**Hand-over after the visit to a dam and harbour inspection contractor**

They need a compact, battery-powered inspection ROV on a tether, with cameras, lights and a gripper. Divers are slow and costly on intakes, piles and hulls, and two people must be able to work from a small boat or a quay.

What they asked for:

- **Depth:** 305 m, in fresh water and sea water; IP68. Expect grit, weed and lost fishing line.
- **Carrying:** no more than 800 mm long and 500 mm wide when packed, and 26 kg in air.
- **Moving:** 3 knots ahead. It must also hold off a side current while it faces a wall.
- **Seeing:** from straight down to straight up, with the gripper in the picture wherever the pilot looks. An imaging sonar and an acoustic positioning head come along on every job.
- **Gripping:** finds of up to 2 kg, with 250 N at the middle of the jaws. The grip must hold if power fails.
- **Recovery:** their reels carry a 6 mm tether. It must be able to haul 136 kg by the vehicle.
- **Trim:** within 10 degrees of level while it works, loaded or not. If the tether is cut, the drives stop and it floats up.
- **Energy:** three hours of normal inspection on a charge, at 21.6 V to suit their chargers. Fresh batteries go in within a minute, on a wet quay, without tools.

We expect to sell 150 a year. It is a premium product: reliability comes before price, but tooling must make sense at that number.

We have the usual machine shop and assembly floor of a small marine equipment maker. Suppliers nearby cover sheet work, casting, moulding, forming, printing, composites, foam, rubber, coatings and electronics.

## Design

## What the depth and the quay ask

At 305 m the sea presses with 1,025 × 9.81 × 305 = 3.07 MPa on every dry room and shaft. At 3 knots (1.54 m/s), a front of 0.44 × 0.24 m with an assumed drag coefficient of 0.9 needs about 115 N. Recovery pulls 136 × 9.81 = 1,334 N.

## Four choices that set the layout

| Question | Chosen | Alternative, and why it loses |
|---|---|---|
| Looking up and down with the tool in view | Camera, lamps, sonar and grabber on one head that tilts 260° | Fixed dome and fixed gripper: the gripper leaves the picture when the camera looks away |
| Moving | Four level thrusters toed 33°, two lifting | Two level ones, set straight, give 75 N ahead, not 115 N, and nothing against a side current |
| Batteries | Two tubes that double as skids | Inside the hull: two packs 62 mm across do not fit side by side in its 122 mm bore, and each change would open its seals |
| Turning the propellers | Magnets across a closed cup | Six shaft seals at 3,200 rpm, in grit, under 31 bar |

The view needs only 180° of tilt. The rest lays the grabber back along the deck: looking ahead the vehicle is 843 mm long, stowed it is 711 mm.

Two 6 mm frame plates carry everything. The hull's caps and a tether bar hold them apart, and the head hangs between them.

## Thrust without a shaft seal

At 0.45 N m, a 75 mm pitch gives 2π × 0.45 / 0.075 = 37.7 N, less blade losses. Four thrusters give 4 × 37.7 × cos 33° = 126 N ahead and 82 N sideways, before those losses. Elliptical blade sections work alike both ways. Left- and right-handed propellers are paired to balance torque.

A titanium cup with a 1.2 mm wall parts the wet magnet ring from the dry one. A bush and a ceramic ball bearing, about 33 mm apart, keep the outer ring off the cup. The coupling slips at 0.7 N m, above the motor's peak of 0.6 N m, so it gives way only to the shock of a sudden jam. Six guard vanes cross each end of the duct. Their gaps, about 50 mm wide at the rim, let weed and fishing line reach the propeller: a finer guard, and a cutter for line that still slips through, must be drawn before release, and the open bearing run in grit.

## The axes against their loads

| Axis | Needs | Gets | What carries it |
|---|---|---|---|
| Tilt | 2 kg at 0.255 m: 5.0 N m, plus seal drag | 10 N m rated, 15 peak; brake 4 × 3 = 12 N m | 3:1 spur pair; at peak 15 / 0.024 = 625 N on the teeth |
| Roll | 2 kg held 50 mm off axis: 1.0 N m, plus seal drag | 1.5 N m rated, 2.2 peak | Two ball bearings; the rear one also takes the sea's 1,020 N |
| Jaws | 250 N at mid-jaw: 1,250 N on the rod | 1,560 N peak: 1,560 / 2 × 17 / 42.5 = 312 N | Lead screw between thrust bearings rated 3.9 kN |
| Propellers | about 34 N each for 3 knots, plus the drag of mast and tether | 38 N at rated torque, less blade losses | Two washers take the thrust |

The tilt pinion has a second bearing beyond it, because the gearmotor's shaft allows only 400 N sideways. The M6 thread climbs at 3.4°, well under its friction angle of about 10°, so the grip holds without power.

## Keeping 31 bar out

The hull tube is 127 mm across with a 2.5 mm wall, the battery tubes 66 mm with 2 mm. The short-tube formula puts collapse near 65 and 78 bar. The head's flat walls, 96 mm wide and 8.5 mm thick, bear about 3.07 × 96² / (2 × 8.5²) = 196 MPa, and yield at 276 MPa. Static joints have O-rings. Only the two trunnions and the roll spindle need rotary seals. These are rated for 35 bar and run on hardened sleeves.

## Floating level

Foam fills the wings, most of the frame's windows and the room round the hull. A zinc block balances the grabber as the head turns. By estimate the vehicle weighs 28.8 kg and displaces 28.9 litres. Two bolt-on plates take up most of the extra lift of sea water.

## Materials and processes at 150 a year

| Pieces | Material | Process and what it asks |
|---|---|---|
| Frame plates | aluminium 6061-T6 | Laser-cut, then tapped; the outline costs no tool |
| Struts, head housing, face plate, jaws | aluminium 6061-T6 | Milled; pockets get cutter-sized corners |
| Hull and battery tubes | aluminium 6061-T6 | Drawn tube, bored from both ends |
| Caps, pods, mounts, grabber body | aluminium 6061-T6 | Turned; flats and ports milled where needed |
| Deck plate, tray | aluminium 5052-H32 | Laser-cut, then rolled or bent |
| Cups, trunnions, spindle | titanium grade 2 | Turned; resists the sea |
| Lead screw and pinion; push rod | 42CrMo4; phosphor bronze | Turned; the pinion is hobbed; the rod is its own nut |
| Ducts, guards | PP-GF30 | Injection moulded: one tool for each, for 900 pieces a year; vanes have 1° draft |
| Hood, chin | ASA | Injection moulded, with 0.6° draft and screw wells |
| Propellers | PA12 | Sintered powder: twisted blades and stepped pockets in two hands, without tools |
| Wing shells | ABS | Formed from sheet; flanks lean 8° |
| Floats | rigid foam | Milled or routed |
| Battery clamps | acetal | Milled; kind to the tubes' anodising |
| Skids, catch plates | stainless steel 316 | Laser-cut |

Motors, cells, bearings, seals, cameras, sonar, lamps, connectors and the positioning head are bought.

## Power and leads

Each battery holds 194 Wh at 21.6 V and has a 40 A fuse. Six thrusters at 10 A and about 8 A for the rest make 68 A. The packs stay on only while the pilot's controller keeps a voltage on the tether, so a cut tether stops all drives.

The leads of thrusters and head run between floats and batteries to plugs with locking sleeves. The head's leads enter through hollow trunnions and wind two and a half turns inside, which take up the tilt. The tether's grip goes round its bar, so no pull reaches the connector.

## Building it and working on it

Thrusters, grabber, head and batteries are built and sealed as units. The boards sit on a tray fixed to the stern cap. The tube slides over them, and the bow cap plugs itself in by guide pins. The frame closes round hull and head. Then come leads, floats, thrusters, deck and shells, and last the batteries.

On the quay, four spring latches free the batteries. A stool of bent aluminium sheet, which comes in the box, carries the vehicle by the flat foam keel under its hull meanwhile, so that no hands are under a load that someone holds. Its rubber-lined top, 120 × 230 mm, fits between the batteries, and its feet stand 300 mm apart. At 180 mm high it leaves 170 mm under the skids, of which a battery needs about 80 mm to come clear. The foam bears 28.8 × 9.81 / (115 × 230) = 0.01 MPa, little beside the sea's 3.07 MPa. With one battery of about 3 kg off, the weight moves 3 × 110 / 25.8 = 13 mm sideways, well within the 57 mm to the edge of the keel's flat. A broken duct comes off with six screws once its thruster is off the vehicle; the inlet guard also needs the propeller off.

## Check against the brief

| Target | Result | Verdict |
|---|---|---|
| 305 m, IP68 | Tubes about twice the depth, head walls 1.4 times; rotary seals 35 against 31 bar | To be tested |
| Grit, weed, fishing line | Guard gaps of about 50 mm; open ceramic bearings | Missed until guards are finer and cut line; bearings to be tested |
| 800 × 500 mm packed | 711 × 440 mm, head stowed | Met |
| 26 kg | About 28.8 kg, or 29.5 kg with the plates for sea water | Missed |
| Two people, boat or quay | 28.8 / 2 = 14.4 kg each, but one rope handle | Lift to be tried; a second handhold must be settled |
| 3 knots | 126 N against 115 N, before blade losses and the drag of mast and tether; each metre of tether across the stream, with a round cable's drag coefficient of 1.2, adds ½ × 1,025 × 1.54² × 1.2 × 0.006 = 9 N, so two metres already ask for 115 + 2 × 9 = 133 N | Missed by this sum |
| Hold off a side current | 82 N sideways | To be tested |
| View down to up, tool in picture | 260°, grabber on the same head; standing on its skids, it can look only about 9° down before the jaws touch the ground | Met while it swims |
| Sonar and positioning head | Both carried | Met |
| 250 N grip, held without power | 312 N peak, 220 N continuous; screw locks | Met |
| 2 kg finds, within 10° of level | 5° empty; 15° bow down with 2 kg | Missed when loaded |
| 136 kg by the tether | Bar: 1,334 × 128 / 4 / 402 = 106 MPa | Tether grip to be tested |
| Floats up | Drives stop; 0.1 kg of lift in fresh water, but a 2 kg find in the locked jaws sinks it | Missed when loaded; empty, not shown until weighed in water |
| Three hours at 21.6 V | 388 Wh / 3 h = 129 W on average; all lights (72 W), sonar (20 W) and electronics (18 W) leave 19 W for thrust | Not shown: a normal dive's draw must be worked out, and lights dimmed or packs enlarged to suit |
| Batteries in a minute, no tools | Latches and hand plugs, but the vehicle must first be set on its stool, because the batteries leave downward | Time to be tested |
| Premium, sensible tooling | Four injection moulds, and two forming tools for the shells; hood and chin need only 150 pieces a year each | Not costed; tool prices must be compared with forming or printing |

The mass is the price of sonar, grabber and mast on one vehicle. No thruster pitches it, so a 2 kg find travels with the head straight down. Stowed, the vehicle lies about 11° bow up. The guard vanes crack at a head-on push of about 270 N, an estimate; the force of a bump against a wall must be worked out, and the vanes thickened to match. The carrying handle must be laid low before the head is stowed, or the jaws meet it.

For 3 knots the thruster motors need more rated torque, and magnet couplings to match, to be sized by a tow with the tether out; it costs charge and mass. A drop weight of over 2 kg in water (the 0.1 kg of lift is too rough an estimate to count on), pinned on deck and borne by added foam of the same lift, must fall when the tether's voltage fails, so that the loaded vehicle rises. Hung low, with the foam high up, it also steadies the trim; whether 15° comes down to 10°, and where over 2 litres more foam find room when the wings are full, must be worked out.

All this adds mass: may batteries and drop weight be carried apart from the vehicle?

The model that follows has none of these changes yet, and it leaves out the stool. Drop weight, trim, guards, second handhold, energy, motors and couplings must be settled before we release it; the mass waits for your answer.

design.py (build123d, millimetres) builds the pieces and their assembly, and ends with product, the parts list, where each made piece names the folder of its shop programs. Its other words: bodies: what moves as one, the first standing still; joins: how the copies of a body hold; joints: a tree, each at 0 in the pose drawn; loops: pins that close a linkage; couples: gears, screws, belts and cables; cables: drawn only; order: each copy with the way it comes from, and how far; show: about six seconds of the product at work; along: threaded on before the wire is fixed; yearly: how many are made in a year; spec: the ratings, loads, sizes and flows of such a product; drives: what moves each axis; tools: tool points with their payload; balances: it walks, flies, swims or balances. Part 1 of 5:

FILE: design.py
"""Tethered inspection ROV: six magnetically coupled thrusters, a tilting tool head with grabber, two battery skids.

x points aft, y to starboard, z up."""

import functools
import math

from build123d import *


SIDES = (-1, 1)  # port, starboard
ENDS = (-1, 1)  # bow, stern
PITCH = {2: 0.4, 3: 0.5, 4: 0.7, 5: 0.8, 6: 1, 8: 1.25, 10: 1.5, 12: 1.75, 14: 1.5}  # M14 is fine
CLEARANCE = {2: 2.4, 3: 3.4, 4: 4.5, 5: 5.5, 6: 6.6}
GROOVE = {1.5: (1.15, 2), 2: (1.55, 2.7), 2.5: (1.95, 3.3), 3: (2.35, 4)}  # O-ring cord: depth and width, for 22% squeeze
PLAY = 0.02  # off the radius of a sealed spigot, H8/f7
HEX_PLAY, BROACH_PILOT = 0.15, 0.2  # over the flats of a gear motor's hexagon: its socket, and the socket's pilot hole
PILOT_L, WEAR_T, WEAR_PRESS = 2, 0.28, 0.06  # a motor's pilot, h7 in H7; the wall and interference of a hardened sleeve under a lip seal
PORT_D, PORT_HEAD, PORT_LENGTH = 10, 15, 14  # M10 cable penetrator
POWER_PORT_D, POWER_PORT_HEAD = 12, 17  # M12 battery connector
GLAND_D, GLAND_HEAD, POWER_LEAD_D = 14, 20, 9  # M14 x 1.5 penetrator, for a battery's lead of 2 x 4 mm2 and a signal pair; 1.4 of wall stand under its thread
CONNECTOR_HEAD, LOCK_THREAD, LOCK_D = 18.5, 16, 22  # M10 wet-mate connector, and its M16 x 1 locking sleeve

# Frame
DECK_Z = 235
FRAME_Y, FRAME_T = 64, 6
FRAME_OUT = FRAME_Y + FRAME_T
FRAME_TOP, FRAME_BOTTOM = 232, 76
CHEEK_R = 106
CHEEK_WINDOW, CHEEK_WINDOW_TURNS = [(-7, 27, 6), (-7, 91, 6), (-91, 91, 77), (-91, 7, 6), (-27, 7, 6)], (0, 90)  # about the head's axis
FORE_WINDOW = [(-181, 117, 6), (-74, 117, 8), (-74, 172, 6), (-96, 172, 6), (-96, 220, 8), (-201, 220, 8), (-201, 157, 6), (-181, 140, 10)]  # x, z, corner radius
MID_WINDOW = [(-38, 116, 8), (150, 116, 8), (150, 196, 8), (92, 196, 8), (92, 220, 8), (20, 220, 7), (20, 204, 7), (-38, 204, 8)]
DRAIN_WINDOW = [(-201, 92, 6), (-201, 39, 6), (-160, 52, 6), (-160, 92, 6)]
GLUE_GAP = 0.1
TETHER_BAR_AT, TETHER_BAR_D = (220, 92), 16

# Shell and floats
SHELL_T, SHELL_EDGE_R, SHELL_LEAN = 2, 8, 8
SHELL_IN = FRAME_OUT + 0.5
SHELL_R, SHELL_CENTRE_Y, SHELL_WAIST_Z = 819, -600, 180  # the flank is one cone
SHELL_PROFILE = [(-328, 120, 0), (-301, 205, 45), (-245, DECK_Z, 160), (300, DECK_Z, 38), (316, 120, 0)]  # x, z, corner radius
SKIRT = [(-290, 193, 0), (-215, 193, 500), (-35, 171, 600), (110, 191, 600), (240, 194, 400), (285, 190, 60), (330, 190, 0)]
OPENING_D, OPENING_Y = 118, 138
DECK_SCREW_X, DECK_SCREW_Y = (-131, 172), 78
LIP_SCREW_Z, CUSHION_T = 174, 1
FLANK_SCREWS = [(-137, 191), (72, 192)]  # x, z
FORE_BOLTS = [(-85, 187, 140), (-208, 212, 100)]  # x, z, length; the second lies under the shell
AFT_BOLTS = [(104, 213, 130), (142, 207, 100)]
RECESS_D, BOLT_WASHER_T = 13, 1.6
TAIL_RECESS = (273, 218)
FLOAT_GAP, FLOAT_BOTTOM, FLOAT_CHINE, FLOAT_CHAMFER = 0.5, 138, 188, 5
KEEL_R, KEEL_CENTRE = 480, (-20, -283)
FLOAT_SETBACK = 24  # from a duct's inlet
FLOAT_WELL_Y, FLOAT_WELL_D, FLOAT_WELL_Z, FLOAT_TIP = (139, 155), 125, {-1: 175, 1: 165}, 36  # under that height the well opens to the frame, for the leads
FLOAT_SHELF_Z, FLOAT_END_X, FLOAT_BROW_X, FLOAT_BROW = 195, {-1: -284, 1: 246}, -214, 20  # over the level thrusters
FLOAT_POCKET_X, FLOAT_POCKET_Y, FLOAT_POCKET_Z = {-1: (-142, -108), 1: (116, 195)}, 92, 218  # for the shell blocks
RELIEF_R, RELIEF_GAP = 10.5, 3  # corners of the reliefs under the floats, and their room round what they clear
HULL_FLOAT_FOOT, HUMP_X, HUMP_FOOT_Z = 30, (15, 62), 212
HUMP_CAP_X, HUMP_CAP_D, HUMP_CAP_T, HUMP_CAP_Z = 61, 20, 4, 228
KEEL_X, KEEL_Z, KEEL_W = (-90, 140), 10, 139
BOW_FLOAT_T, BOW_FLOAT_TOP, HEAD_SWEEP_R = 38, 230, 127
FLOAT_STEPS = {-1: (-182, -78, 130, 113), 1: (55, 135, 112, 124)}  # under the floats: from and to x, out to y, down to z
BLOCK_L, BLOCK_W, BLOCK_H, BLOCK_PITCH = 20, 13, 12, 11  # shell block
DECK_T, DECK_FRONT, DECK_BEND_X, DECK_BEND_R, DECK_BEND, DECK_TIP = 3, 72, 267, 35, 80, 14
DECK_NOTCH_X, DECK_NOTCH_Y = 263, 33
DECK_PLATE_SCREW_X = (84, 250)
DECK_GROMMET_AT, DECK_GROMMET_D = (214, 50), 18  # passes the mast's plug

# Thrusters: z runs along the shaft, from the pod toward the duct's exit
THRUST_Y, THRUST_Z, TOE = 122, 132, 33
EXIT_X = {-1: -327, 1: 280}
LIFT_X, LIFT_Y, LIFT_Z, CANT = -14, 143, 215, 15
DUCT_R, DUCT_EXIT_R, DUCT_BORE_R, DUCT_L = 60, 56.5, 53.5, 44
GUARD_T, GUARD_SCREW_R, ARCH_H, ARCH_R = 8, 57, 61, 55
INLET = DUCT_L + GUARD_T
GATE_ROOM_W, GATE_ROOM = 10, 0.8  # in the guard, over the duct's gate, whose vestige stands 0.5 at most; both go inboard
VANES, VANE_T, VANE_DEPTH, VANE_ROOT_R, DRAFT = 6, 2.5, 12, 3, 1
NOSE_R, NOSE_WALL = 22, 3
PROP_R, PROP_PITCH, BLADE_Z = 52, 75, -28
BLADE = [(20, 24, 4), (32, 25, 3.2), (44, 23, 2.4), (54, 20, 1.8)]  # radius, chord, thickness
MOUNT_R, MOUNT_FLAT = 23, 21.5
MOUNT_FRONT, MOUNT_BACK, MOTOR_FACE = -56, -82, -94
MOUNT_SCREW_Z, MOUNT_PORT_Z = (-68, -78), -72
POD_SCREW_Z = -69
POD_R, POD_END, POD_SEAL_R, POD_THREAD = 21.5, -150, 20, 39
CUP_R, CUP_BORE_R, CUP_SEAT_R, CUP_TOP, CUP_SCREW_R, AXLE_D = 12.5, 11.3, 15, -13, 19.5, 5
CUP_SCREW_ANGLES = (30, 150, 270)
MAGNET_Z, MAGNET_L, OUTER_MAGNET_R = -36, 18, 18
HUB_Z, HUB_BEARING_BORE, HUB_BEARING_D, HUB_BEARING_W = -41, 30, 37, 4  # 6706 in the propeller's mouth
AXLE_SLEEVE_D, AXLE_WASHER_D, AXLE_WASHER_T = 8, 15, 1.2  # ISO 7093 washers
MOTOR_D, MOTOR_L, MOTOR_TAPER, MOTOR_PILOT_D = 37, 48, 6, 13
MOTOR_SCREW_R, MOTOR_SCREW_ANGLES = 11, (45, 225)
STRUT_T, STRUT_EAR = 10, 10
STRUT_Z = THRUST_Z - MOUNT_FLAT - STRUT_T
STRUT_ROOT_X, STRUT_SCREW_X, ROOT_SCREW_X, ROOT_SCREW_GRIP = (-204, -166), (-152, -122), -185, 24  # at the bow
LIFT_STRUT_SCREW_Z = (84, 97)

# Hull: a cap's z runs from the tube's end into the tube
HULL_Z, HULL_R, HULL_BORE_R = 142, 63.5, 61  # collapses at 65 bar
HULL_X = {-1: -44, 1: 172}
CAP_T, CAP_R, CAP_SPIGOT, CAP_HOLLOW_R, CAP_FLOOR = 30, 84, 18, 55.5, -20
CAP_RING_Z, CAP_SCREW, CAP_PORT_Z, BOW_CAP_EAR = (3, 10), 47, -11, 54
SIDE_PORTS = {-1: (-28, -4, 20), 1: (-27, -3)}  # heights over the hull's axis, with room for the locking sleeves
STERN_PORTS = {"tether": (0, -30), "mast": (28, 24), "camera": (-28, 24), "log": (30, -18), "depth": (-30, -18), "vent": (0, 36)}
TRAY_T, TRAY_W, TRAY_Z, TRAY_NECK, TRAY_FRONT, TRAY_FLANGE = 3, 94, -5, 36, -42, 27
TRAY_SCREWS = [(-10, 15), (10, 15)]
MATE_W, MATE_H, MATE_L, MATE_FLANGE, MATE_SCREW_Y, SOCKET_SCREW_X = 78, 12, 12, 5, 23, -35  # the bow cap's leads meet the tray in a blind-mate connector
MATE_Z = TRAY_Z - MATE_H / 2
GUIDE_D, GUIDE_Y, GUIDE_REACH, GUIDE_TAPER, MATE_LEAD_IN = 6, 33, 22, 8, 1  # the plug's guide pins
SHOE_X, SHOE_T, SHOE_H, SHOE_PLAY, SHOE_LEDGE, SHOE_SCREW_Y = -16, 8, 64, 0.2, 10, 41  # the tray's shoes
TAB_X, TAB_W, TAB_L, TAB_BEND, TAB_GAP, GAP_PAD_T = 60, 24, 12, 97.5, 1.2, 1.5  # the tray's cooling tabs
BOARD_T, BOARD_LIFT, BOARD_EDGE, BOARD_CORNER_R, STANDOFF_D = 1.6, 5, 4.5, 3, 4.2
POWER_BOARD = (106, 92, 84)  # middle x, length, width
CONTROL_BOARD = (27, 60, 76)
MODEM, MODEM_H = (-23, 34, 64), 14
CONTROL_SOCKETS = {"mast": (24, 22), "camera": (24, 11), "log": (24, 0), "depth": (24, -11), "power": (25, -24), "tether": (17, 1), "head": (8, 23), "modem": (-24, 0), "leak": (-24, -16),
                   "port battery": (-13, -25), "starboard battery": (-13, 25)}  # from the board's middle
POWER_SOCKETS, DRIVER_PLUG_Y, SPEED_PLUG_Y = {"port battery": (39, -19), "starboard battery": (39, 19), "head": (-38, 10), "control": (-39, -20)}, 36, 33
MAIN_FUSES = [(22.5, -11), (22.5, 11)]  # their holders' pegs
DRIVER_X, DRIVER_Y, DRIVER_PLUG_X, SPEED_PLUG_X = (0, 64, 128), 18, (80, 104, 132), (14, 26, 38)
LOG_SCREW_Y = 22
REAR_CAMERA_X, REAR_CAMERA_Z, REAR_CAMERA_D = 232, 197, 62

# Batteries: z runs aft along the tube, y up
BATTERY_Y, BATTERY_Z, TUBE_R, TUBE_BORE_R, TUBE_L = 110, 37, 33, 31, 263  # the tubes collapse at 78 bar
TUBE_FRONT, COUPLER_L, NOSE_CAP_T, TAIL_L, TAIL_FOOT = -266, 19, 13, 74, 19
COUPLER_X = TUBE_FRONT + TUBE_L
TAIL_X = COUPLER_X + COUPLER_L + TUBE_L
TAIL_FLOOR, PROTECTION_Z, PROTECTION_L = 48, 6, 40
SPIGOT_L, SPIGOT_BORE_R, SPIGOT_RING_Z, TUBE_SCREW_Z = 18, 23, 11.5, 4.5
TUBE_MOUTH_R, TUBE_MOUTH_L, TUBE_RAMP = 31.7, 8, 2  # wider than the free O-ring, which so passes the screw holes untouched
FOOT_W, FOOT_R, SHOULDER_H = 50, 45, 28
DOME_R, DOME_L, DOME_SEAL_R, DOME_THREAD, DOME_BOSS = 31, 59, 24, 46, 15
SKID_T, SKID_H, SKID_FRONT = 2, 12, -276
SKID_REAR = TAIL_X + TAIL_FOOT
SKID_END_SCREW_X = (-271, 289)
SKID_HOLE_X, STRIP_SCREW_X = (-249, -211, -16), (65, 265)
VALVE_DIP = 20
PACK_L, PAD_T, PEG_D, PEG_R = 221, 8, 3, 26
CLAMP_X, CLAMP_L, CLAMP_BOLT_Y, CLAMP_SCREW_Z, CLAMP_PAD, CLAMP_TOP = (-127, 151), 48, 56, 15, 41, 47  # a clamp's x runs outboard from the tube's axis, y up
HINGE, HINGE_R, CHEEK_X, SHOULDER_X, TONGUE_W, TONGUE_Y, BRIDGE_Y = (35, 31), 7, 50, 26, 24, 16, 3
BUMPER_T, BUMPER_SCREWS = 5, [(-19, z) for z in (-19.5, 19.5)]
CATCH_X, CATCH_T, CATCH_Y, CATCH_SCREWS = CLAMP_PAD + BUMPER_T, 4, (9, 27), [(21, -4.5), (21, 4.5)]
CATCH_RAMP, CHEEK_SCREW = 3.5, (21, 18.5)
BOLT_D, BOLT_Y, BOLT_BITE, BOLT_STROKE = 5, 12.5, 3, 4  # the latch's bolt
BUFFER_D, BUFFER_L, BUFFER_ANGLE, BUFFER_SQUEEZE, BUFFER_HELD, BUFFER_ROOM_D = 8, 8, -24, 1, 2.5, 11  # it presses with 40 N, and bulges into that room
JAW_GAP, OVER_TRAVEL = 1.5, 1.5  # off the tube, so that the jaw goes so many degrees past the latch
KEY_PIN_D, KEY_PIN_Y, LUG_X, BATTERY_WAY = 5, -27.5, -28, -61  # the battery leaves down and outward
STRIP_T, STRIP_X, ANODE_SIZE, ANODE_SCREW_X = 3, (57, 277), (100, 10, 12), (195, 265)
BALLAST_T, BALLAST_SCREWS = 6, [(-42, 86), (-8, 86)]
BALLAST = [(-92, 42, 4), (58, 42, 4), (58, 74, 4), (2, 74, 4), (2, 106, 4), (-46, 106, 4), (-52, 84, 4), (-92, 84, 4)]  # x, z, corner radius
FRAME_ANODE_AT, FRAME_ANODE_D, FRAME_ANODE_T = (264, 214), 24, 8

# Head: its own frame has the camera looking along -x
HEAD_X, HEAD_Z, STOWED, TILT_RANGE = -208, 130, 170, 260
HEAD_W, HEAD_H = 124, 73
HOUSING_FRONT, HOUSING_BACK, HOUSING_FLOOR = -64, 60, 50
ROOM_W, ROOM_H, ROOM_R = 96, 56, 10.5
FACE_R, FACE_EDGE_R, FACE_FLOOR = 110, 103, -80
CAMERA_SEAT, CAMERA_ROOM_W = -96, 60
FACE_SCREWS = [(y, z) for y in (-57, 57) for z in (-21, 21)]
FACE_SCREW_SEAT = -97
LAMPS = [(y, z) for y in (-42, 42) for z in (-23, 23)]
LASER_Y, LAMP_D, LAMP_SEAT, LAMP_MOUTH, LAMP_FLARE = 50, 18, -87, -101, 30
WINDOW_D, WINDOW_T, WINDOW_SEAT, WINDOW_HOLE_D, WINDOW_RING_D, BEZEL_D = 36, 5, -102, 25, 31, 42
CAMERA_W, CAMERA_SCREWS = 48, [(-20, -20), (20, 20)]  # 5.8 of metal stand between their threads and the bezel's recess
SEAL_W, SEAL_H, SEAL_R = 103, 64, 14  # centre line of the face seal
WALL_SCREW_Y, COVER_SCREW_X, TOOL_SCREW_X = 55, (-55, 30), (-38, 12)
HEAD_PORTS, HEAD_VENT = [(-38, 21), (-38, -21)], (4, -21)  # sonar, grabber; vacuum test
SIDE_POCKETS, SIDE_POCKET_H, SIDE_POCKET_DEPTH = [(-48, -21), (21, 54)], 42, 7
TRUNNION_D, TRUNNION_HEX, TRUNNION_STUB, TRUNNION_FLATS, TRUNNION_IN, TRUNNION_NUT = 17, 14, 20, 17, 32, 30
HEAD_BEARING_D, HEAD_BEARING_Y, HEAD_BEARING_W, SHIM_T, HEAD_SEAL_W = 30, 49.5, 7, 0.5, 4  # 6903
MODULE, SUN_TEETH, PINION_TEETH, GEAR_W = 1, 48, 16, 9
TILT_SHAFT_D, KEY_W, KEY_L, KEY_Z = 8, 2, 8, 11  # DIN 6885
TILT_MOTOR_X = MODULE * (SUN_TEETH + PINION_TEETH) / 2  # behind the axis, against the weight of face and grabber
BRACKET_Y, BRACKET_T, BRACKET_H, BRACKET_FRONT, BRACKET_FOOT, BRACKET_SCREWS = 25, 5, 40, 15.5, 44.5, [(36, -15), (36, 15)]
PINION_Y, PINION_L, PINION_BEARING_Y, PINION_BEARING_W = 31, 10, 42, 5  # 688
GEARMOTOR_SCREW_R, GEARMOTOR_PILOT_D, PINION_BEARING_D, PINION_SEAT_D = 13, 14, 16, 15.985  # the seat is N7
HEAD_BOARD, HEAD_POST_L = (-4, 60, 48), 70  # middle y, width, height; its posts bring it to a finger's reach from the mouth
HEAD_SOCKETS = {"power": (-21.5, 10), "leak": (-13.5, 19), "tilt": (-3.5, 20), "grabber": (12, 20), "lamps": (23.5, 0), "lasers": (24, -10), "camera": (24, 10), "sonar": (-17.5, -20), "encoder": (-8, -20), "data": (8, -20)}
COVER_T, HOOD_R, HOOD_EDGE_R, COVER_SEAM_Z = 2.5, 119, 107, -19
COVER_GAP, COVER_DRAFT, HOOD_POST, CHIN_POST, POST_D = 0.15, 0.6, 45, 35, 6
COVER_CORNER_R, SHUT_OFF = 1.5, 4  # inside the covers' corners; the lean of the edge at which their moulds' parting steps
CHIN = [(-111, 0, 0), (-109, -46, 12), (-76, -95, 60), (-42, -119, 50), (68, -111, 70), (113, -58, 70), (120, 0, 0)]
CHIN_CREASE_Y, CHIN_EDGE_SCALE = 50, 0.89
WEIGHT_Z, WEIGHT_SIZE, WEIGHT_SCREWS = 44, (26, 60, 60), [(-10, 24), (10, 24)]  # the zinc that balances the head
CHIN_FLOAT_Y, CHIN_FLOAT_T, CHIN_FLOAT_TOP, CHIN_NOTCH_Z = 29.8, 18, -38, -52

# Grabber: z runs forward from the flange joint, x across the jaws
GRAB_OFFSET, GRAB_FLANGE_X = 82, -76
FLANGE_R, FLANGE_SCREW_R, CAN_R, CAN_L = 29, 25.5, 25, 130
CAN_BORE_R, CAN_REAR_R = 21.5, 15.5
GRAB_NOSE_R, GRAB_NOSE_L, COLLAR_R, COLLAR_L = 20, 56, 21, 16
RETAINER_T, RETAINER_SCREW_R, COLLAR_HUB_R, COLLAR_HUB_L = 2, 17.5, 14, 2.4
SPINDLE_R, SPINDLE_TIP, SLEEVE_R, SLEEVE_FRONT, SLEEVE_BACK = 10, 105, 14, 38, -57
GRIP_MOTOR_R, GRIP_MOTOR_FACE, GRIP_MOTOR_L, ROLL_PLATE_Z, ROLL_PLATE_T = 11, 25, 75, -72.7, 4.5
THRUST_D, THRUST_BORE, THRUST_W, SCREW_COLLAR_T, SCREW_END = 16, 8, 5, 3, 66  # F8-16M either side of the lead screw's collar
SLIP_RING_Z, SLIP_RING_L, SLIP_RING_R, SLIP_COLLAR_L, SLIP_PEG_Y = -29, 20, 17.5, 6, -18.2
FORK_R, FORK_W, FORK_H, FORK_HEAD, FORK_END, LOCK_SCREW_Z, LOCK_SEAT_R = 18, 50, 18, 106, 129, 99, 8
PIVOT_X, PIVOT_Z, PIVOT_BORE, JAW_T, JAW_L = 17, 121, 5.1, 6, 85
JAW_SCALLOPS = [(65, 82, 5), (44, 63, 7), (22, 42, 9)]  # from the pivot: start, end, depth of the vee
JAW_HOLES = [(-1, 20, 8), (-4, 43, 8), (-7, 63, 6), (2, 10, 3), (3, 32, 3), (-1, 53, 3), (-7, 72, 2.5), (-11, 80, 2.5)]  # from the pivot
ROD_D, ROD_BACK, STROKE, CROSS_PIN_D, SCREW_LEAD = 12, 42, 12, 5, 1
CROSS_PIN_Z = PIVOT_Z - STROKE / 2
SADDLE_T, SADDLE_R = 12, 28.5

# Mast and handle
MAST_X, MAST_BASE_D, MAST_BASE_T, MAST_FOOT_R, MAST_FOOT_H, MAST_FLAT = 172, 84, 3, 30, 41, 24
MAST_SPRING_L, STEM_D, STEM_L, MAST_PORT_Z = 58, 22, 49, 11
ANGLE_T, ANGLE_L, ANGLE_H, ANGLE_FOOT, ANGLE_SCREW_X, ANGLE_SCREW_Z, ANGLE_SCREW_Y = 2, 30, 18, 14, 10, 12, 33
HANDLE_X, HANDLE_SEAT_Z, HANDLE_BLOCK, HANDLE_REACH, HANDLE_RISE = -3, 237, (44, 18, 15), 103, 4
HANDLE_SCREW_X, HANDLE_BLOCK_SHIFT = (-24, -12), -8


def sin(degrees):
    return math.sin(math.radians(degrees))


def cos(degrees):
    return math.cos(math.radians(degrees))


def tan(degrees):
    return math.tan(math.radians(degrees))


def polar(radius, angle):
    return radius * cos(angle), radius * sin(angle)


def corners(points):
    """A closed chain through points (u, v) or (u, v, r): r > 0 rounds that corner, r < 0 chamfers it. Gives (entry, middle of the arc or None, exit) for each."""
    chain = []
    for before, here, after in zip(points[-1:] + points[:-1], points, points[1:] + points[:1]):
        corner, r = Vector(*here[:2]), here[2] if len(here) > 2 else 0
        back, on = (Vector(*before[:2]) - corner).normalized(), (Vector(*after[:2]) - corner).normalized()
        half = back.get_angle(on) / 2
        run = r / tan(half) if r > 0 else -r
        middle = corner + (back + on).normalized() * (r / sin(half) - r) if r > 0 else None
        chain.append((corner + back * run, middle, corner + on * run))
    return chain


def outline(points, plane=Plane.XY):
    """The face inside corners(points), on a plane."""
    clockwise = sum(p[0] * q[1] - p[1] * q[0] for p, q in zip(points, points[1:] + points[:1])) < 0
    chain, edges = corners(points[::-1] if clockwise else points), []
    for (start, middle, end), (following, _, _) in zip(chain, chain[1:] + chain[:1]):
        if middle is not None:
            edges.append(Edge.make_three_point_arc(start, middle, end))
        elif (end - start).length > 1e-6:
            edges.append(Edge.make_line(start, end))
        if (following - end).length > 1e-6:
            edges.append(Edge.make_line(end, following))
    return plane * Face(Wire(edges))


def half_section(points):
    """The half section (radius, z) of a round piece."""
    return outline(points, Plane.XZ)


def groove(radius, z, cord, way=1):
    """The four corners of an O-ring groove that begins at z, in a profile that runs along way."""
    depth, width = GROOVE[cord]
    return [(radius, z), (radius - depth, z), (radius - depth, z + width), (radius, z + width)][::way]


def facing(point, direction):
    """The place at point whose z looks along direction."""
    return Plane(origin=tuple(point), z_dir=tuple(direction)).location


def radial(radius, angle, z):
    return facing((*polar(radius, angle), z), (*polar(1, angle), 0))


UP, DOWN = (Align.CENTER, Align.CENTER, Align.MIN), (Align.CENTER, Align.CENTER, Align.MAX)
XZ = Plane(origin=(0, 0, 0), x_dir=(1, 0, 0), z_dir=(0, -1, 0))


def bore(d, depth):
    """A plain hole down from each current place."""
    Cylinder(d / 2, depth, align=DOWN, mode=Mode.SUBTRACT)


def tapped(d, depth, run=3):
    """A blind tapped hole down from each current place; its core runs on for so many pitches."""
    bore(d, depth)
    bore(core_d(d), depth + run * PITCH[d])


def tapped_in_wall(d, depth):
    """The same in a wall against the sea: its short core leaves 1 mm or more under the drill's point."""
    tapped(d, depth, 1.6)


def core_d(d):
    return round(d - PITCH[d] - 0.001, 1)


def rod(d, z0, z1, mode=Mode.ADD):
    """A cylinder along z at each current place."""
    with Locations((0, 0, min(z0, z1))):
        Cylinder(d / 2, abs(z1 - z0), align=UP, mode=mode)


def slab(x0, x1, y0, y1, z0, z1, mode=Mode.ADD):
    with Locations(((x0 + x1) / 2, (y0 + y1) / 2, (z0 + z1) / 2)):
        Box(abs(x1 - x0), abs(y1 - y0), abs(z1 - z0), mode=mode)


def board_holes(length, width):
    return [(e * (length / 2 - BOARD_EDGE), s * (width / 2 - BOARD_EDGE)) for e in ENDS for s in SIDES]


# Places


def level_thruster(end, side):
    """Its cable port looks inboard."""
    return Plane(origin=(EXIT_X[end], side * THRUST_Y, THRUST_Z), x_dir=(0, 0, end * side), z_dir=(end * cos(TOE), -side * sin(TOE), 0)).location


def lift_thruster(side):
    return Plane(origin=(LIFT_X, side * LIFT_Y, LIFT_Z), x_dir=(-side, 0, 0), z_dir=(0, -side * sin(CANT), cos(CANT))).location


def at(place, x=0, y=0, z=0):
    """A point of that place's frame, in the vehicle's."""
    return tuple((place * Pos(x, y, z)).position)


def along(place, x=0, y=0, z=1):
    return tuple(Vector(at(place, x, y, z)) - place.position)


def mirrored_x(x, end):
    """A bow place, or its twin at the stern."""
    return x if end < 0 else EXIT_X[-1] + EXIT_X[1] - x


def hull_cap(end):
    return Plane(origin=(HULL_X[end], 0, HULL_Z), x_dir=(0, -end, 0), z_dir=(-end, 0, 0)).location


def battery(side, x=0):
    return Plane(origin=(x, side * BATTERY_Y, BATTERY_Z), x_dir=(0, 1, 0), z_dir=(1, 0, 0)).location


def clamp_place(side, x):
    """x outboard, y up, z along the tube."""
    return Plane(origin=(x, side * BATTERY_Y, BATTERY_Z), x_dir=(0, side, 0), z_dir=(side, 0, 0)).location


def flank(x, z, inset=0):
    """The place on the starboard flank at x and z, looking out."""
    radius = SHELL_R - inset - (z - SHELL_WAIST_Z) * tan(SHELL_LEAN)
    y = math.sqrt(radius**2 - x**2)
    return (x, y + SHELL_CENTRE_Y, z), (x / radius * cos(SHELL_LEAN), y / radius * cos(SHELL_LEAN), sin(SHELL_LEAN))


def on_side(side, point, direction):
    return facing((point[0], side * point[1], point[2]), (direction[0], side * direction[1], direction[2]))


def shell_seats():
    """Where a shell block bears under the shell: x, z, and the turn about y from flat."""
    (x0, z0, _), (x1, z1, _) = SHELL_PROFILE[:2]
    slope = math.degrees(math.atan2(z1 - z0, x1 - x0))
    lip = (x0 + (LIP_SCREW_Z - z0) / tan(slope) + SHELL_T * sin(slope), LIP_SCREW_Z - SHELL_T * cos(slope), -slope)
    return [lip, *((x, DECK_Z - SHELL_T, 0) for x in DECK_SCREW_X)]


def seat_place(seat, y):
    return Pos(seat[0], y, seat[1]) * Rot(0, seat[2], 0)


THRUSTERS = [level_thruster(e, s) for e in ENDS for s in SIDES] + [lift_thruster(s) for s in SIDES]
HEAD = Pos(HEAD_X, 0, HEAD_Z) * Rot(0, STOWED, 0)
GRABBER = HEAD * Plane(origin=(GRAB_FLANGE_X, 0, -GRAB_OFFSET), x_dir=(0, 1, 0), z_dir=(-1, 0, 0)).location  # its y points away from the head's axis
MAST = Pos(MAST_X, 0, DECK_Z)
HANDLE_Y, HANDLE_Z = FRAME_Y + FRAME_T / 2, HANDLE_SEAT_Z + HANDLE_BLOCK[2] / 2


# Shell, floats and frame


@functools.cache
def wing_body(inset):
    """The starboard wing as a solid, inset from the shell's outside."""
    (x0, z0, _), *middle, (x1, z1, _) = SHELL_PROFILE
    with BuildPart() as wing:
        with BuildSketch(XZ.offset(-FRAME_Y + 20)):
            add(outline([(x0, z0), *middle, (x1, z1), (x1, z1 - 20), (x0, z0 - 20)]))
            if inset:
                offset(amount=-inset, kind=Kind.INTERSECTION)
        extrude(amount=-200)
        low, high = z0 + 5, DECK_Z + 5
        with Locations((0, SHELL_CENTRE_Y, low)):
            Cone(*(SHELL_R - inset - (z - SHELL_WAIST_Z) * tan(SHELL_LEAN) for z in (low, high)), high - low, align=UP, rotation=(0, 0, -90), mode=Mode.INTERSECT)
        fillet([e for e in wing.faces().filter_by(GeomType.CONE)[0].edges() if e.center().Z > low + 1], SHELL_EDGE_R - inset)
    return wing.part


def shell_holes():
    """Place on the starboard shell, the way out, and diameter."""
    holes = [(at(seat_place(s, DECK_SCREW_Y), z=SHELL_T), along(seat_place(s, 0)), CLEARANCE[3]) for s in shell_seats()]
    holes += [(*flank(x, z), 4) for x, z in FLANK_SCREWS]
    return holes + [(flank(x, z)[0], (0, 1, 0), RECESS_D) for x, z in (FORE_BOLTS[0][:2], AFT_BOLTS[0][:2], TAIL_RECESS)]


def shell_trim():
    """What is cut off under the skirt, and the arch over the bow thruster."""
    with BuildPart() as trim:
        extrude(outline([*SKIRT, (SKIRT[-1][0], 100), (SKIRT[0][0], 100)], XZ), amount=-250)
        extrude(outline([(-ARCH_H, -70), (-ARCH_H, ARCH_R, ARCH_R), (30, ARCH_R), (30, -70)], Plane(level_thruster(-1, 1)).offset(50)), amount=-115)
    return trim.part


def shell_opening():
    with BuildPart() as opening:
        with BuildSketch(Plane.XY.offset(DECK_Z + 1)):
            with Locations((LIFT_X, OPENING_Y)):
                Circle(OPENING_D / 2)
            with Locations((LIFT_X, SHELL_IN)):
                Rectangle(OPENING_D / 2 + 10, 50)
        extrude(amount=-SHELL_T - 2)
    return opening.part


@functools.cache
def make_starboard_shell():
    trim, opening = shell_trim(), shell_opening()
    with BuildPart() as shell:
        add(wing_body(0))
        add(wing_body(SHELL_T), mode=Mode.SUBTRACT)
        slab(-400, 400, 0, SHELL_IN, 0, 300, Mode.SUBTRACT)
        add([trim, opening], mode=Mode.SUBTRACT)
        for point, way, d in shell_holes():
            with Locations(facing(point, way)):
                rod(d, 6, -8, Mode.SUBTRACT)
    return shell.part


def make_port_shell():
    with BuildPart() as shell:
        add(mirror(make_starboard_shell(), Plane.XZ, mode=Mode.PRIVATE))
    return shell.part


def float_holes(end):
    """Place on the starboard float, the way out, diameter and depth."""
    x, z = FLANK_SCREWS[end > 0]
    holes = [(*flank(x, z, SHELL_T + FLOAT_GAP), 2.5, 20)]
    for x, z, length in FORE_BOLTS if end < 0 else AFT_BOLTS:
        out = flank(x, z)[0]
        holes += [(out, (0, 1, 0), RECESS_D, out[1] - bolt_seat(length) + BOLT_WASHER_T), (out, (0, 1, 0), 7, out[1] - FRAME_OUT + 2)]
    return holes


def bolt_seat(length):
    return FRAME_Y + length


def float_shelf(end):
    """In plan, where the float only reaches out over the level thruster and leaves its inflow free."""
    return [at(level_thruster(end, 1), y=y, z=z)[:2] for y, z in ((-150, -INLET - FLOAT_SETBACK), (150, -INLET - FLOAT_SETBACK), (150, 100), (-150, 100))]


def float_reliefs(end):
    """Cut from under the starboard float, so that it slides on over what the frame already carries: for what, the plan, and the height of the roof"""
    if end > 0:
        w, back = MOUNT_R + RELIEF_GAP, MOUNT_BACK - 2 * RELIEF_R
        return [("the thruster's mount and pod", [(*at(level_thruster(end, 1), y=y, z=z)[:2], r) for y, z, r in ((-w, 0, 0), (-w, back, RELIEF_R), (w, back, RELIEF_R), (w, 0, 0))], THRUST_Z + w)]
    nut = TRUNNION_NUT / 2 / cos(30) + RELIEF_GAP
    (x, z), well = cap_screws()[1], LIFT_X - FLOAT_WELL_D / 2
    return [("the trunnion's nut", [(HEAD_X - nut, 0), (HEAD_X + nut, 0), (HEAD_X + nut, TRUNNION_OUT + RELIEF_GAP, RELIEF_R), (HEAD_X - nut, TRUNNION_OUT + RELIEF_GAP)], HEAD_Z + nut),
            ("the frame screw's head", [(well, 0), (x + 20, 0), (x + 20, FRAME_OUT + 5), (well, FRAME_OUT + 5, RELIEF_R)], z + 5 + RELIEF_GAP)]


@functools.cache
def float_blank(end):
    """Fills the starboard wing on one side of the lift thruster's well."""
    inset = SHELL_T + FLOAT_GAP
    low, top = ((SHELL_R - inset - (z - SHELL_WAIST_Z) * tan(SHELL_LEAN), z) for z in (FLOAT_BOTTOM, DECK_Z - inset))
    with BuildPart() as belly:
        with BuildSketch(Plane.XY.offset(FLOAT_BOTTOM)), Locations(KEEL_CENTRE):
            Circle(KEEL_R)
        with BuildSketch(Plane.XY.offset(FLOAT_CHINE)), Locations((0, SHELL_CENTRE_Y)):
            Circle(SHELL_R)
        loft(ruled=True)
        with Locations((0, SHELL_CENTRE_Y)):
            rod(2 * SHELL_R, FLOAT_CHINE, DECK_Z)
    with BuildPart() as block:
        revolve(half_section([(0, low[1]), low, (*top, -FLOAT_CHAMFER), (0, top[1])]).rotate(Axis.Z, 60).translate((0, SHELL_CENTRE_Y, 0)), Axis((0, SHELL_CENTRE_Y, 0), (0, 0, 1)), 60)
        add(belly.part, mode=Mode.INTERSECT)
        slab(LIFT_X + end * FLOAT_TIP, FLOAT_END_X[end], FRAME_OUT, 300, 0, 300, Mode.INTERSECT)
        extrude(outline(float_shelf(end)), amount=FLOAT_SHELF_Z, mode=Mode.SUBTRACT)
        extrude(outline([(FLOAT_BROW_X, top[1]), (FLOAT_BROW_X - 100, top[1]), (FLOAT_BROW_X - 100, top[1] - 100 * tan(FLOAT_BROW))], XZ), amount=-300, mode=Mode.SUBTRACT)
        r = FLOAT_WELL_D / 2
        inner, outer = FLOAT_WELL_Y[0] - r, FLOAT_WELL_Y[1] + r
        extrude(outline([(LIFT_X + e * r, y, r - 0.5) for e, y in ((-1, inner), (1, inner), (1, outer), (-1, outer))]), amount=300, mode=Mode.SUBTRACT)
        slab(LIFT_X - r, LIFT_X + r, 0, FLOAT_WELL_Y[0], 0, FLOAT_WELL_Z[end], Mode.SUBTRACT)
        x0, x1, y, z = FLOAT_STEPS[end]
        extrude(outline([(x0, FRAME_OUT), (x1, FRAME_OUT), (x1, y, 15), (x0, y, 15)], Plane.XY.offset(z)), amount=FLOAT_BOTTOM - z)
        for _, plan, roof in float_reliefs(end):
            extrude(outline(plan), amount=roof, mode=Mode.SUBTRACT)
    return block.part


@functools.cache
def float_block(end):
    blank = float_blank(end)
    with BuildPart() as block:
        add(blank)
        x0, x1 = FLOAT_POCKET_X[end]
        extrude(outline([(x0, FRAME_Y), (x1, FRAME_Y), (x1, FLOAT_POCKET_Y, 6), (x0, FLOAT_POCKET_Y, 6)], Plane.XY.offset(FLOAT_POCKET_Z)), amount=20, mode=Mode.SUBTRACT)
        for point, way, d, depth in float_holes(end):
            with Locations(facing(point, way)):
                rod(d, 2, -depth, Mode.SUBTRACT)
    return block.part


def make_starboard_fore_float():
    return float_block(-1)


def make_starboard_aft_float():
    return float_block(1)


def make_port_fore_float():
    with BuildPart() as block:
        add(mirror(float_block(-1), Plane.XZ, mode=Mode.PRIVATE))
    return block.part


def make_port_aft_float():
    with BuildPart() as block:
        add(mirror(float_block(1), Plane.XZ, mode=Mode.PRIVATE))
    return block.part


def foam_panel(window):
    """Fills a window of the frame plate"""
    with BuildPart() as panel:
        with BuildSketch():
            add(outline(window))
            offset(amount=-GLUE_GAP)
        extrude(amount=FRAME_T)
    return panel.part


def make_cheek_panel():
    return foam_panel(CHEEK_WINDOW)


def make_fore_panel():
    return foam_panel(FORE_WINDOW)


def make_mid_panel():
    return foam_panel(MID_WINDOW)


KEEL_NOSE_Z = HULL_Z - HULL_R - GLUE_GAP


def hull_cradle(half):
    """The section of a float that lies on the hull tube, from the corners of its starboard half."""
    with BuildSketch() as section:
        add(outline(half + [(-y, *rest) for y, *rest in half[::-1]]))
        with Locations((0, HULL_Z)):
            Circle(HULL_R + GLUE_GAP, mode=Mode.SUBTRACT)
    return section.sketch


def make_hull_float():
    """Lies along the hull's back, and rises to the after deck as the hump in the deck's slot."""
    front, back, top = HULL_X[-1] + FLOAT_GAP, HULL_X[1] - FLOAT_GAP, FRAME_TOP - FLOAT_GAP
    section = Plane.YZ.offset(front) * hull_cradle([(FRAME_Y - FLOAT_GAP, HULL_Z + HULL_FLOAT_FOOT), (FRAME_Y - FLOAT_GAP, top, 5)])
    with BuildPart() as block:
        extrude(section, amount=back - front, dir=(1, 0, 0))
        extrude(outline([(front, HUMP_FOOT_Z), (HUMP_X[0], HUMP_FOOT_Z, 30), (HUMP_X[1], top, 45), (back, top), (back, DECK_Z), (front, DECK_Z)], XZ), amount=FRAME_Y, both=True, mode=Mode.SUBTRACT)
        with Locations((HUMP_CAP_X, 0)):
            rod(HUMP_CAP_D + 2 * GLUE_GAP, HUMP_CAP_Z, DECK_Z, Mode.SUBTRACT)
    return block.part


def make_keel_float():
    """Under the hull, between the batteries; its nose reaches under the bow cap"""
    w, ledge = FRAME_Y - FLOAT_GAP, FRAME_BOTTOM - FLOAT_GAP
    section = Plane.YZ.offset(KEEL_X[0]) * hull_cradle([(w, HULL_Z - HULL_FLOAT_FOOT), (w, ledge - 4, 10.5), (KEEL_W / 2, ledge - 10, 10), (KEEL_W / 2, KEEL_Z, 12)])
    with BuildPart() as block:
        extrude(section, amount=KEEL_X[1] - KEEL_X[0], dir=(1, 0, 0))
        slab(KEEL_X[0], HULL_X[-1] + FLOAT_GAP, -FRAME_Y, FRAME_Y, KEEL_NOSE_Z, HULL_Z, Mode.SUBTRACT)
    return block.part


def make_bow_float():
    """Fills the room between the head's sweep and the hull on either side of the grabber's way, with the vehicle's x and z as x and y"""
    keel, cap, ledge = KEEL_X[0] - GLUE_GAP, HULL_X[-1] - CAP_T - GLUE_GAP, KEEL_NOSE_Z + FLOAT_GAP
    with BuildPart() as block:
        with BuildSketch():
            add(outline([(-155, KEEL_Z), (keel, KEEL_Z), (keel, ledge + 5, 5.5), (cap, ledge + 12), (cap, BOW_FLOAT_TOP), (-155, BOW_FLOAT_TOP)]))
            with Locations((HEAD_X, HEAD_Z)):
                Circle(HEAD_SWEEP_R, mode=Mode.SUBTRACT)
        extrude(amount=BOW_FLOAT_T)
    return block.part


def frame_taps():
    """Tapped through the frame plate: x, z, thread."""
    taps = [(mirrored_x(x, e), STRUT_Z + STRUT_T / 2, 5) for e in ENDS for x in STRUT_SCREW_X]
    taps += [(LIFT_X + MOUNT_FLAT + STRUT_T / 2, z, 5) for z in LIFT_STRUT_SCREW_Z]
    taps += [(x + dx, BATTERY_Z + CLAMP_BOLT_Y, 5) for x in CLAMP_X for dx in (-CLAMP_SCREW_Z, CLAMP_SCREW_Z)]
    taps += [(x, z, 5) for x, z in [*root_screws(), *BALLAST_SCREWS, FRAME_ANODE_AT]]
    taps += [(x, z, 6) for x, z, _ in FORE_BOLTS + AFT_BOLTS]
    return taps + [(*at(seat_place(s, 0), BLOCK_PITCH, 0, -BLOCK_H / 2)[::2], 4) for s in shell_seats()]


def frame_edge_taps():
    """Tapped into the frame plate's upper edge: x, z, thread, depth."""
    return [(x, FRAME_TOP, 3, 7) for x in DECK_PLATE_SCREW_X] + [(x, HANDLE_SEAT_Z, 3, 10) for x in HANDLE_SCREW_X]


def cap_screws():
    return [(HULL_X[e] + e * CAP_T / 2, HULL_Z + dz) for e in ENDS for dz in (-CAP_SCREW, CAP_SCREW)]


def side_ports(end):
    return [(HULL_X[end] - end * CAP_PORT_Z, HULL_Z + dz) for dz in SIDE_PORTS[end]]

def frame_blank():
    """The frame plate's outline and cut-outs, with the vehicle's x and z as x and y."""
    lug = [HANDLE_X + HANDLE_BLOCK_SHIFT + e * HANDLE_BLOCK[0] / 2 for e in ENDS]
    tail, beam, heel = DECK_BEND_X + DECK_BEND_R - 8, 199, TETHER_BAR_AT[0] + 14
    with BuildSketch() as blank:
        add(outline([(HEAD_X, FRAME_BOTTOM), (heel, FRAME_BOTTOM, 10), (heel, 104, 6), (206, 104), (206, beam, 10), (tail, beam, 5), (tail, FRAME_TOP, 27),
                     (lug[1], FRAME_TOP), (lug[1], HANDLE_SEAT_Z), (lug[0], HANDLE_SEAT_Z), (lug[0], FRAME_TOP), (HEAD_X, FRAME_TOP)]))
        with Locations((HEAD_X, HEAD_Z)):
            Circle(CHEEK_R)
        add(outline([(HEAD_X, 140), (-311, 146), (-316, 160, 8), (-300.5, 204, 44), (-246, FRAME_TOP, 60), (HEAD_X, FRAME_TOP)]))  # follows the shell's lip
        with BuildSketch(mode=Mode.SUBTRACT):
            with Locations((HEAD_X, HEAD_Z)):
                Circle(TRUNNION_STUB / 2 + 0.15)
                Rectangle(TRUNNION_FLATS + 0.3, 30, mode=Mode.INTERSECT)
        with Locations(*(Pos(HEAD_X, HEAD_Z) * Rot(0, 0, turn) for turn in CHEEK_WINDOW_TURNS)):
            add(outline(CHEEK_WINDOW), mode=Mode.SUBTRACT)
        add([outline(window) for window in (FORE_WINDOW, MID_WINDOW, DRAIN_WINDOW)], mode=Mode.SUBTRACT)
        with Locations(*cap_screws(), TETHER_BAR_AT):
            Circle(CLEARANCE[6] / 2, mode=Mode.SUBTRACT)
        (x, low), _, (_, high) = side_ports(-1)
        with Locations((x, (low + high) / 2)):
            SlotCenterToCenter(high - low, CONNECTOR_HEAD + 2.5, rotation=90, mode=Mode.SUBTRACT)
        (x, low), (_, high) = side_ports(1)
        r = GLAND_HEAD / 2 + 1  # open aft: the stern cap draws out with its tray
        add(outline([(x - r, low - r, r - 0.5), (heel, low - r), (heel, high + r), (x - r, high + r, r - 0.5)]), mode=Mode.SUBTRACT)
    return blank.sketch


def make_frame_plate():
    blank = frame_blank()
    with BuildPart() as plate:
        extrude(blank, amount=FRAME_T)
        for x, z, d in frame_taps():
            with Locations((x, z, FRAME_T)):
                bore(d, FRAME_T)
        for x, z, d, depth in frame_edge_taps():
            with Locations(facing((x, z, FRAME_T / 2), (0, 1, 0))):
                tapped(d, depth)
    return plate.part


def deck_taps():
    return [(MAST_X + e * ANGLE_SCREW_X, s * ANGLE_SCREW_Y) for e in ENDS for s in SIDES]


def deck_holes():
    return [(x, s * HANDLE_Y, CLEARANCE[3]) for x in DECK_PLATE_SCREW_X for s in SIDES] + [(REAR_CAMERA_X + dx, 0, CLEARANCE[4]) for dx in (8, 22)]


def make_deck_plate():
    """The after deck between the wings; its two tongues are rolled down beside the rear camera."""
    centre = Vector(DECK_BEND_X, FRAME_TOP - DECK_BEND_R)
    with BuildPart() as deck:
        with BuildSketch(XZ):
            with BuildLine():
                flat = Line((DECK_FRONT, FRAME_TOP), (DECK_BEND_X, FRAME_TOP))
                bend = CenterArc(centre, DECK_BEND_R, 90, -DECK_BEND)
                PolarLine(bend @ 1, DECK_TIP, -DECK_BEND)
                outer = CenterArc(centre, DECK_BEND_R + DECK_T, 90, -DECK_BEND)
                tip = Vector(polar(DECK_TIP, -DECK_BEND))
                Polyline(outer @ 1, outer @ 1 + tip, bend @ 1 + tip)
                Polyline(flat @ 0, (DECK_FRONT, DECK_Z), outer @ 0)
            make_face()
        extrude(amount=FRAME_OUT, both=True)
        slab(DECK_NOTCH_X, 400, -DECK_NOTCH_Y, DECK_NOTCH_Y, 0, 300, Mode.SUBTRACT)
        for x, y, d in deck_holes() + [(x, y, 3) for x, y in deck_taps()] + [(*DECK_GROMMET_AT, DECK_GROMMET_D)]:
            with Locations((x, y, DECK_Z)):
                bore(d, DECK_T)
    return deck.part


def make_shell_block():
    """z = 0 bears under the shell. It serves both sides, turned over"""
    with BuildPart() as block:
        slab(-4, BLOCK_L - 4, -BLOCK_W / 2, BLOCK_W / 2, -BLOCK_H, 0)
        with Locations((0, DECK_SCREW_Y - FRAME_OUT - BLOCK_W / 2, 0)):
            bore(3, BLOCK_H)
        with Locations(facing((BLOCK_PITCH, BLOCK_W / 2, -BLOCK_H / 2), (0, 1, 0))):
            bore(CLEARANCE[4], BLOCK_W)
    return block.part


TETHER_BAR = [(0, 0), (TETHER_BAR_D / 2, 0, -0.5), (TETHER_BAR_D / 2, 2 * FRAME_Y, -0.5), (0, 2 * FRAME_Y)]
TETHER_BAR_TAP = 12


def make_tether_bar():
    """The tether's grip goes round it, so that no pull reaches the connector; 136 kg bend it to 106 MPa."""
    with BuildPart() as bar:
        revolve(half_section(TETHER_BAR), Axis.Z)
        with Locations(facing((0, 0, 0), (0, 0, -1)), Pos(0, 0, 2 * FRAME_Y)):
            tapped(6, TETHER_BAR_TAP)
    return bar.part


def strut_blank():
    """In the place of the starboard bow thruster's strut. Its root is bolted through, so that the ear only steadies it."""
    place, (front, back), seat = level_thruster(-1, 1), STRUT_ROOT_X, FRAME_OUT + ROOT_SCREW_GRIP
    head = [at(place, y=y, z=z)[:2] for y, z in ((30, -61), (-10, -61), (-10, -85), (20, -85))]
    ear, notch = STRUT_SCREW_X[1] + 8, ROOT_SCREW_X - 10
    return outline([(front, FRAME_OUT), (*head[0], 20), (*head[1], 6), (*head[2], 6), (*head[3], 20), (notch, seat + 15, 3), (notch, seat, 5.5), (ROOT_SCREW_X + 6, seat, 2), (back, FRAME_OUT + STRUT_EAR, 6),
                    (ear, FRAME_OUT + STRUT_EAR, 2), (ear, FRAME_OUT)])


def strut_holes():
    return [at(level_thruster(-1, 1), z=z)[:2] for z in MOUNT_SCREW_Z]


def make_strut():
    with BuildPart() as strut:
        extrude(strut_blank(), amount=STRUT_T)
        with Locations(*((x, y, STRUT_T) for x, y in strut_holes())):
            bore(CLEARANCE[4], STRUT_T)
        with Locations(*(facing((x, FRAME_OUT + STRUT_EAR, STRUT_T / 2), (0, 1, 0)) for x in STRUT_SCREW_X)):
            bore(CLEARANCE[5], STRUT_EAR)
        with Locations(facing((ROOT_SCREW_X, FRAME_OUT + ROOT_SCREW_GRIP, STRUT_T / 2), (0, 1, 0))):
            bore(CLEARANCE[5], ROOT_SCREW_GRIP)
    return strut.part


def root_screws():
    return [(mirrored_x(ROOT_SCREW_X, e), STRUT_Z + STRUT_T / 2) for e in ENDS]


def lift_strut_holes():
    return [at(lift_thruster(1), z=z)[1:] for z in MOUNT_SCREW_Z]


def make_lift_strut():
    """With the vehicle's y and z as x and y, on the starboard side."""
    head = [at(lift_thruster(1), y=y, z=z)[1:] for y, z in ((-10, -85), (-10, -61), (30, -61))]
    ear = LIFT_STRUT_SCREW_Z[0] - 7
    with BuildPart() as strut:
        extrude(outline([(FRAME_OUT, ear), (FRAME_OUT + STRUT_EAR, ear, 2), (FRAME_OUT + STRUT_EAR, 109, 6), (*head[0], 6), (*head[1], 6), (FRAME_OUT, 131)]), amount=STRUT_T)
        with Locations(*((y, z, STRUT_T) for y, z in lift_strut_holes())):
            bore(CLEARANCE[4], STRUT_T)
        with Locations(*(facing((FRAME_OUT + STRUT_EAR, z, STRUT_T / 2), (1, 0, 0)) for z in LIFT_STRUT_SCREW_Z)):
            bore(CLEARANCE[5], STRUT_EAR)
    return strut.part


# Thruster

DUCT_MOUTH_R = DUCT_BORE_R + DUCT_L * tan(0.7)


def duct_blank():
    """Ring and nose, before the vanes join them."""
    skirt = VANE_DEPTH * tan(DRAFT)
    hollow = NOSE_R - NOSE_WALL
    ring = [(DUCT_BORE_R, 0), (DUCT_EXIT_R, 0), (DUCT_R - 0.5, -22, 110), (DUCT_R, -DUCT_L), (DUCT_MOUTH_R, -DUCT_L)]
    nose = [(0, NOSE_R), (NOSE_R - 0.4, NOSE_R, NOSE_R - 0.5), (NOSE_R, 0), (NOSE_R - skirt, -VANE_DEPTH), (hollow + skirt, -VANE_DEPTH), (hollow - 0.4, hollow, hollow - 0.5), (0, hollow)]
    return ring, nose


def vanes(inner, outer, z0, z1):
    """Six guard vanes that thin from z0 to z1."""
    thin = VANE_T / 2 - abs(z1 - z0) * tan(DRAFT)
    section = outline([(-VANE_T / 2, z0), (VANE_T / 2, z0), (thin, z1), (-thin, z1)], Plane.YZ.offset(inner))
    return [Solid.extrude(section, (outer - inner, 0, 0)).rotate(Axis.Z, k * 360 / VANES) for k in range(VANES)]


def make_duct():
    with BuildPart() as duct:
        for profile in duct_blank():
            revolve(half_section(profile), Axis.Z)
        add(vanes(NOSE_R - 1.5, DUCT_BORE_R + 1.5, 0, -VANE_DEPTH))
        with Locations((0, 0, -DUCT_L)), PolarLocations(GUARD_SCREW_R, VANES):
            Cone(0.9, 0.8, 8, align=UP, mode=Mode.SUBTRACT)
    return duct.part


def make_inlet_guard():
    """Its vanes flare into hub and ring."""
    lean = GUARD_T * tan(DRAFT)
    with BuildPart() as guard:
        revolve(half_section([(CUP_R + 3.5, -DUCT_L), (DUCT_R, -DUCT_L), (DUCT_R - lean, -INLET, 1), (CUP_R + 3.5 + lean, -INLET)]), Axis.Z)
        with BuildSketch(Plane.XY.offset(-INLET)) as windows:
            Circle(DUCT_MOUTH_R + lean)
            Circle(CUP_SCREW_R - lean, mode=Mode.SUBTRACT)
            with PolarLocations(DUCT_R / 2, VANES):
                Rectangle(DUCT_R, VANE_T - 2 * lean, mode=Mode.SUBTRACT)
            fillet(windows.vertices(), VANE_ROOT_R)
        extrude(amount=GUARD_T, taper=DRAFT, mode=Mode.SUBTRACT)
        with Locations((0, 0, -INLET)):
            with PolarLocations(GUARD_SCREW_R, VANES):
                Cone(1.3, 1.2, GUARD_T, align=UP, mode=Mode.SUBTRACT)
            with Locations(*(polar(CUP_SCREW_R, a) for a in CUP_SCREW_ANGLES)):
                Cone(3.2, 3.2 + lean, GUARD_T, align=UP)
                Cone(1.75, 1.65, GUARD_T, align=UP, mode=Mode.SUBTRACT)
        slab(-GATE_ROOM_W / 2, GATE_ROOM_W / 2, DUCT_BORE_R, DUCT_R + 1, -DUCT_L - GATE_ROOM, 0, Mode.SUBTRACT)
    return guard.part


# The propeller runs on a bush ahead of its magnet ring and on a ball bearing behind it, so that the ring cannot tilt on to the cup. Both run on ceramic, and neither wears the cup
BUSH_L, BUSH_D, BUSH_FLANGE_D, BUSH_FLANGE_T, END_PLAY = 10, 12, 16, 1, 0.3
BUSH_Z, AXLE_SLEEVE_L = CUP_TOP + AXLE_WASHER_T + END_PLAY / 2 + BUSH_FLANGE_T, BUSH_FLANGE_T + BUSH_L + END_PLAY
HUB_GAP = 0.25  # round bush, magnet ring and bearing, which a mandrel centres while they are bonded in
PROP_HUB = [(HUB_BEARING_D / 2 + HUB_GAP, HUB_Z, -0.5), (NOSE_R, HUB_Z, -0.5), (NOSE_R, -14, 2), (17, -14), (16.5, BUSH_Z + 3.2, 2), (9.5, BUSH_Z + 3.2), (9, BUSH_Z + BUSH_L - 0.5), (BUSH_D / 2 + HUB_GAP, BUSH_Z + BUSH_L - 0.5),
            (BUSH_D / 2 + HUB_GAP, BUSH_Z), (CUP_R + 1.5, BUSH_Z), (CUP_R + 1.5, MAGNET_Z + MAGNET_L), (OUTER_MAGNET_R + HUB_GAP, MAGNET_Z + MAGNET_L), (OUTER_MAGNET_R + HUB_GAP, HUB_Z + HUB_BEARING_W),
            (HUB_BEARING_D / 2 + HUB_GAP, HUB_Z + HUB_BEARING_W)]


@functools.cache
def make_right_propeller():
    with BuildPart() as blade:
        for radius, chord, thickness in BLADE:
            with BuildSketch(Plane.YZ.offset(radius)), Locations((0, BLADE_Z)):
                Ellipse(chord / 2, thickness / 2, rotation=math.degrees(math.atan(PROP_PITCH / (2 * math.pi * radius))))
        loft()
        Cylinder(PROP_R, 200, rotation=(0, 0, 90), mode=Mode.INTERSECT)
    with BuildPart() as propeller:
        revolve(half_section(PROP_HUB), Axis.Z)
        with PolarLocations(0, 2, start_angle=75):
            add(blade.part)
    return propeller.part


def make_left_propeller():
    with BuildPart() as propeller:
        add(mirror(make_right_propeller(), Plane.XZ, mode=Mode.PRIVATE))
    return propeller.part


POD_FLOOR, POD_CORE_R, POD_BORE_R = POD_END + 6, 18.95, MOTOR_D / 2 + 0.1  # heat paste fills the gap round the motor
POD_THREAD_Z = (MOUNT_BACK - 5, MOTOR_FACE - 1)
POD = [(0, POD_END), (POD_R, POD_END, POD_R - 1), (POD_R, MOUNT_BACK, -0.3), (POD_SEAL_R, MOUNT_BACK, -0.5), (POD_SEAL_R, POD_THREAD_Z[0]), (POD_THREAD / 2, POD_THREAD_Z[0]),
       (POD_THREAD / 2, POD_THREAD_Z[1]), (POD_CORE_R, POD_THREAD_Z[1]), (POD_CORE_R, MOTOR_FACE - 4), (POD_BORE_R, MOTOR_FACE - 5), (POD_BORE_R, MOTOR_FACE - MOTOR_L + MOTOR_TAPER - 0.5), (11, POD_FLOOR), (0, POD_FLOOR)]


def make_pod():
    with BuildPart() as pod:
        revolve(half_section(POD), Axis.Z)
    return pod.part


MOUNT_RING_Z, MOUNT_THREAD_END = MOUNT_BACK - 3.3, MOUNT_BACK - 6.5
MOUNT = [(MOTOR_PILOT_D / 2, MOTOR_FACE), (POD_THREAD / 2, MOTOR_FACE, -0.7), (POD_THREAD / 2, MOUNT_THREAD_END), (18.7, MOUNT_THREAD_END), (18.7, MOUNT_THREAD_END + 2), (POD_SEAL_R - PLAY, MOUNT_THREAD_END + 2),
         *groove(POD_SEAL_R - PLAY, MOUNT_RING_Z, 1.5), (POD_SEAL_R - PLAY, MOUNT_BACK), (MOUNT_R, MOUNT_BACK, -1), (MOUNT_R, MOUNT_FRONT, -0.3), (CUP_SEAT_R, MOUNT_FRONT, -0.7), (CUP_SEAT_R, MOUNT_FRONT - 8), (MOTOR_PILOT_D / 2, MOUNT_FRONT - 8)]
MOTOR_SCREW_SEAT = MOTOR_FACE + 21
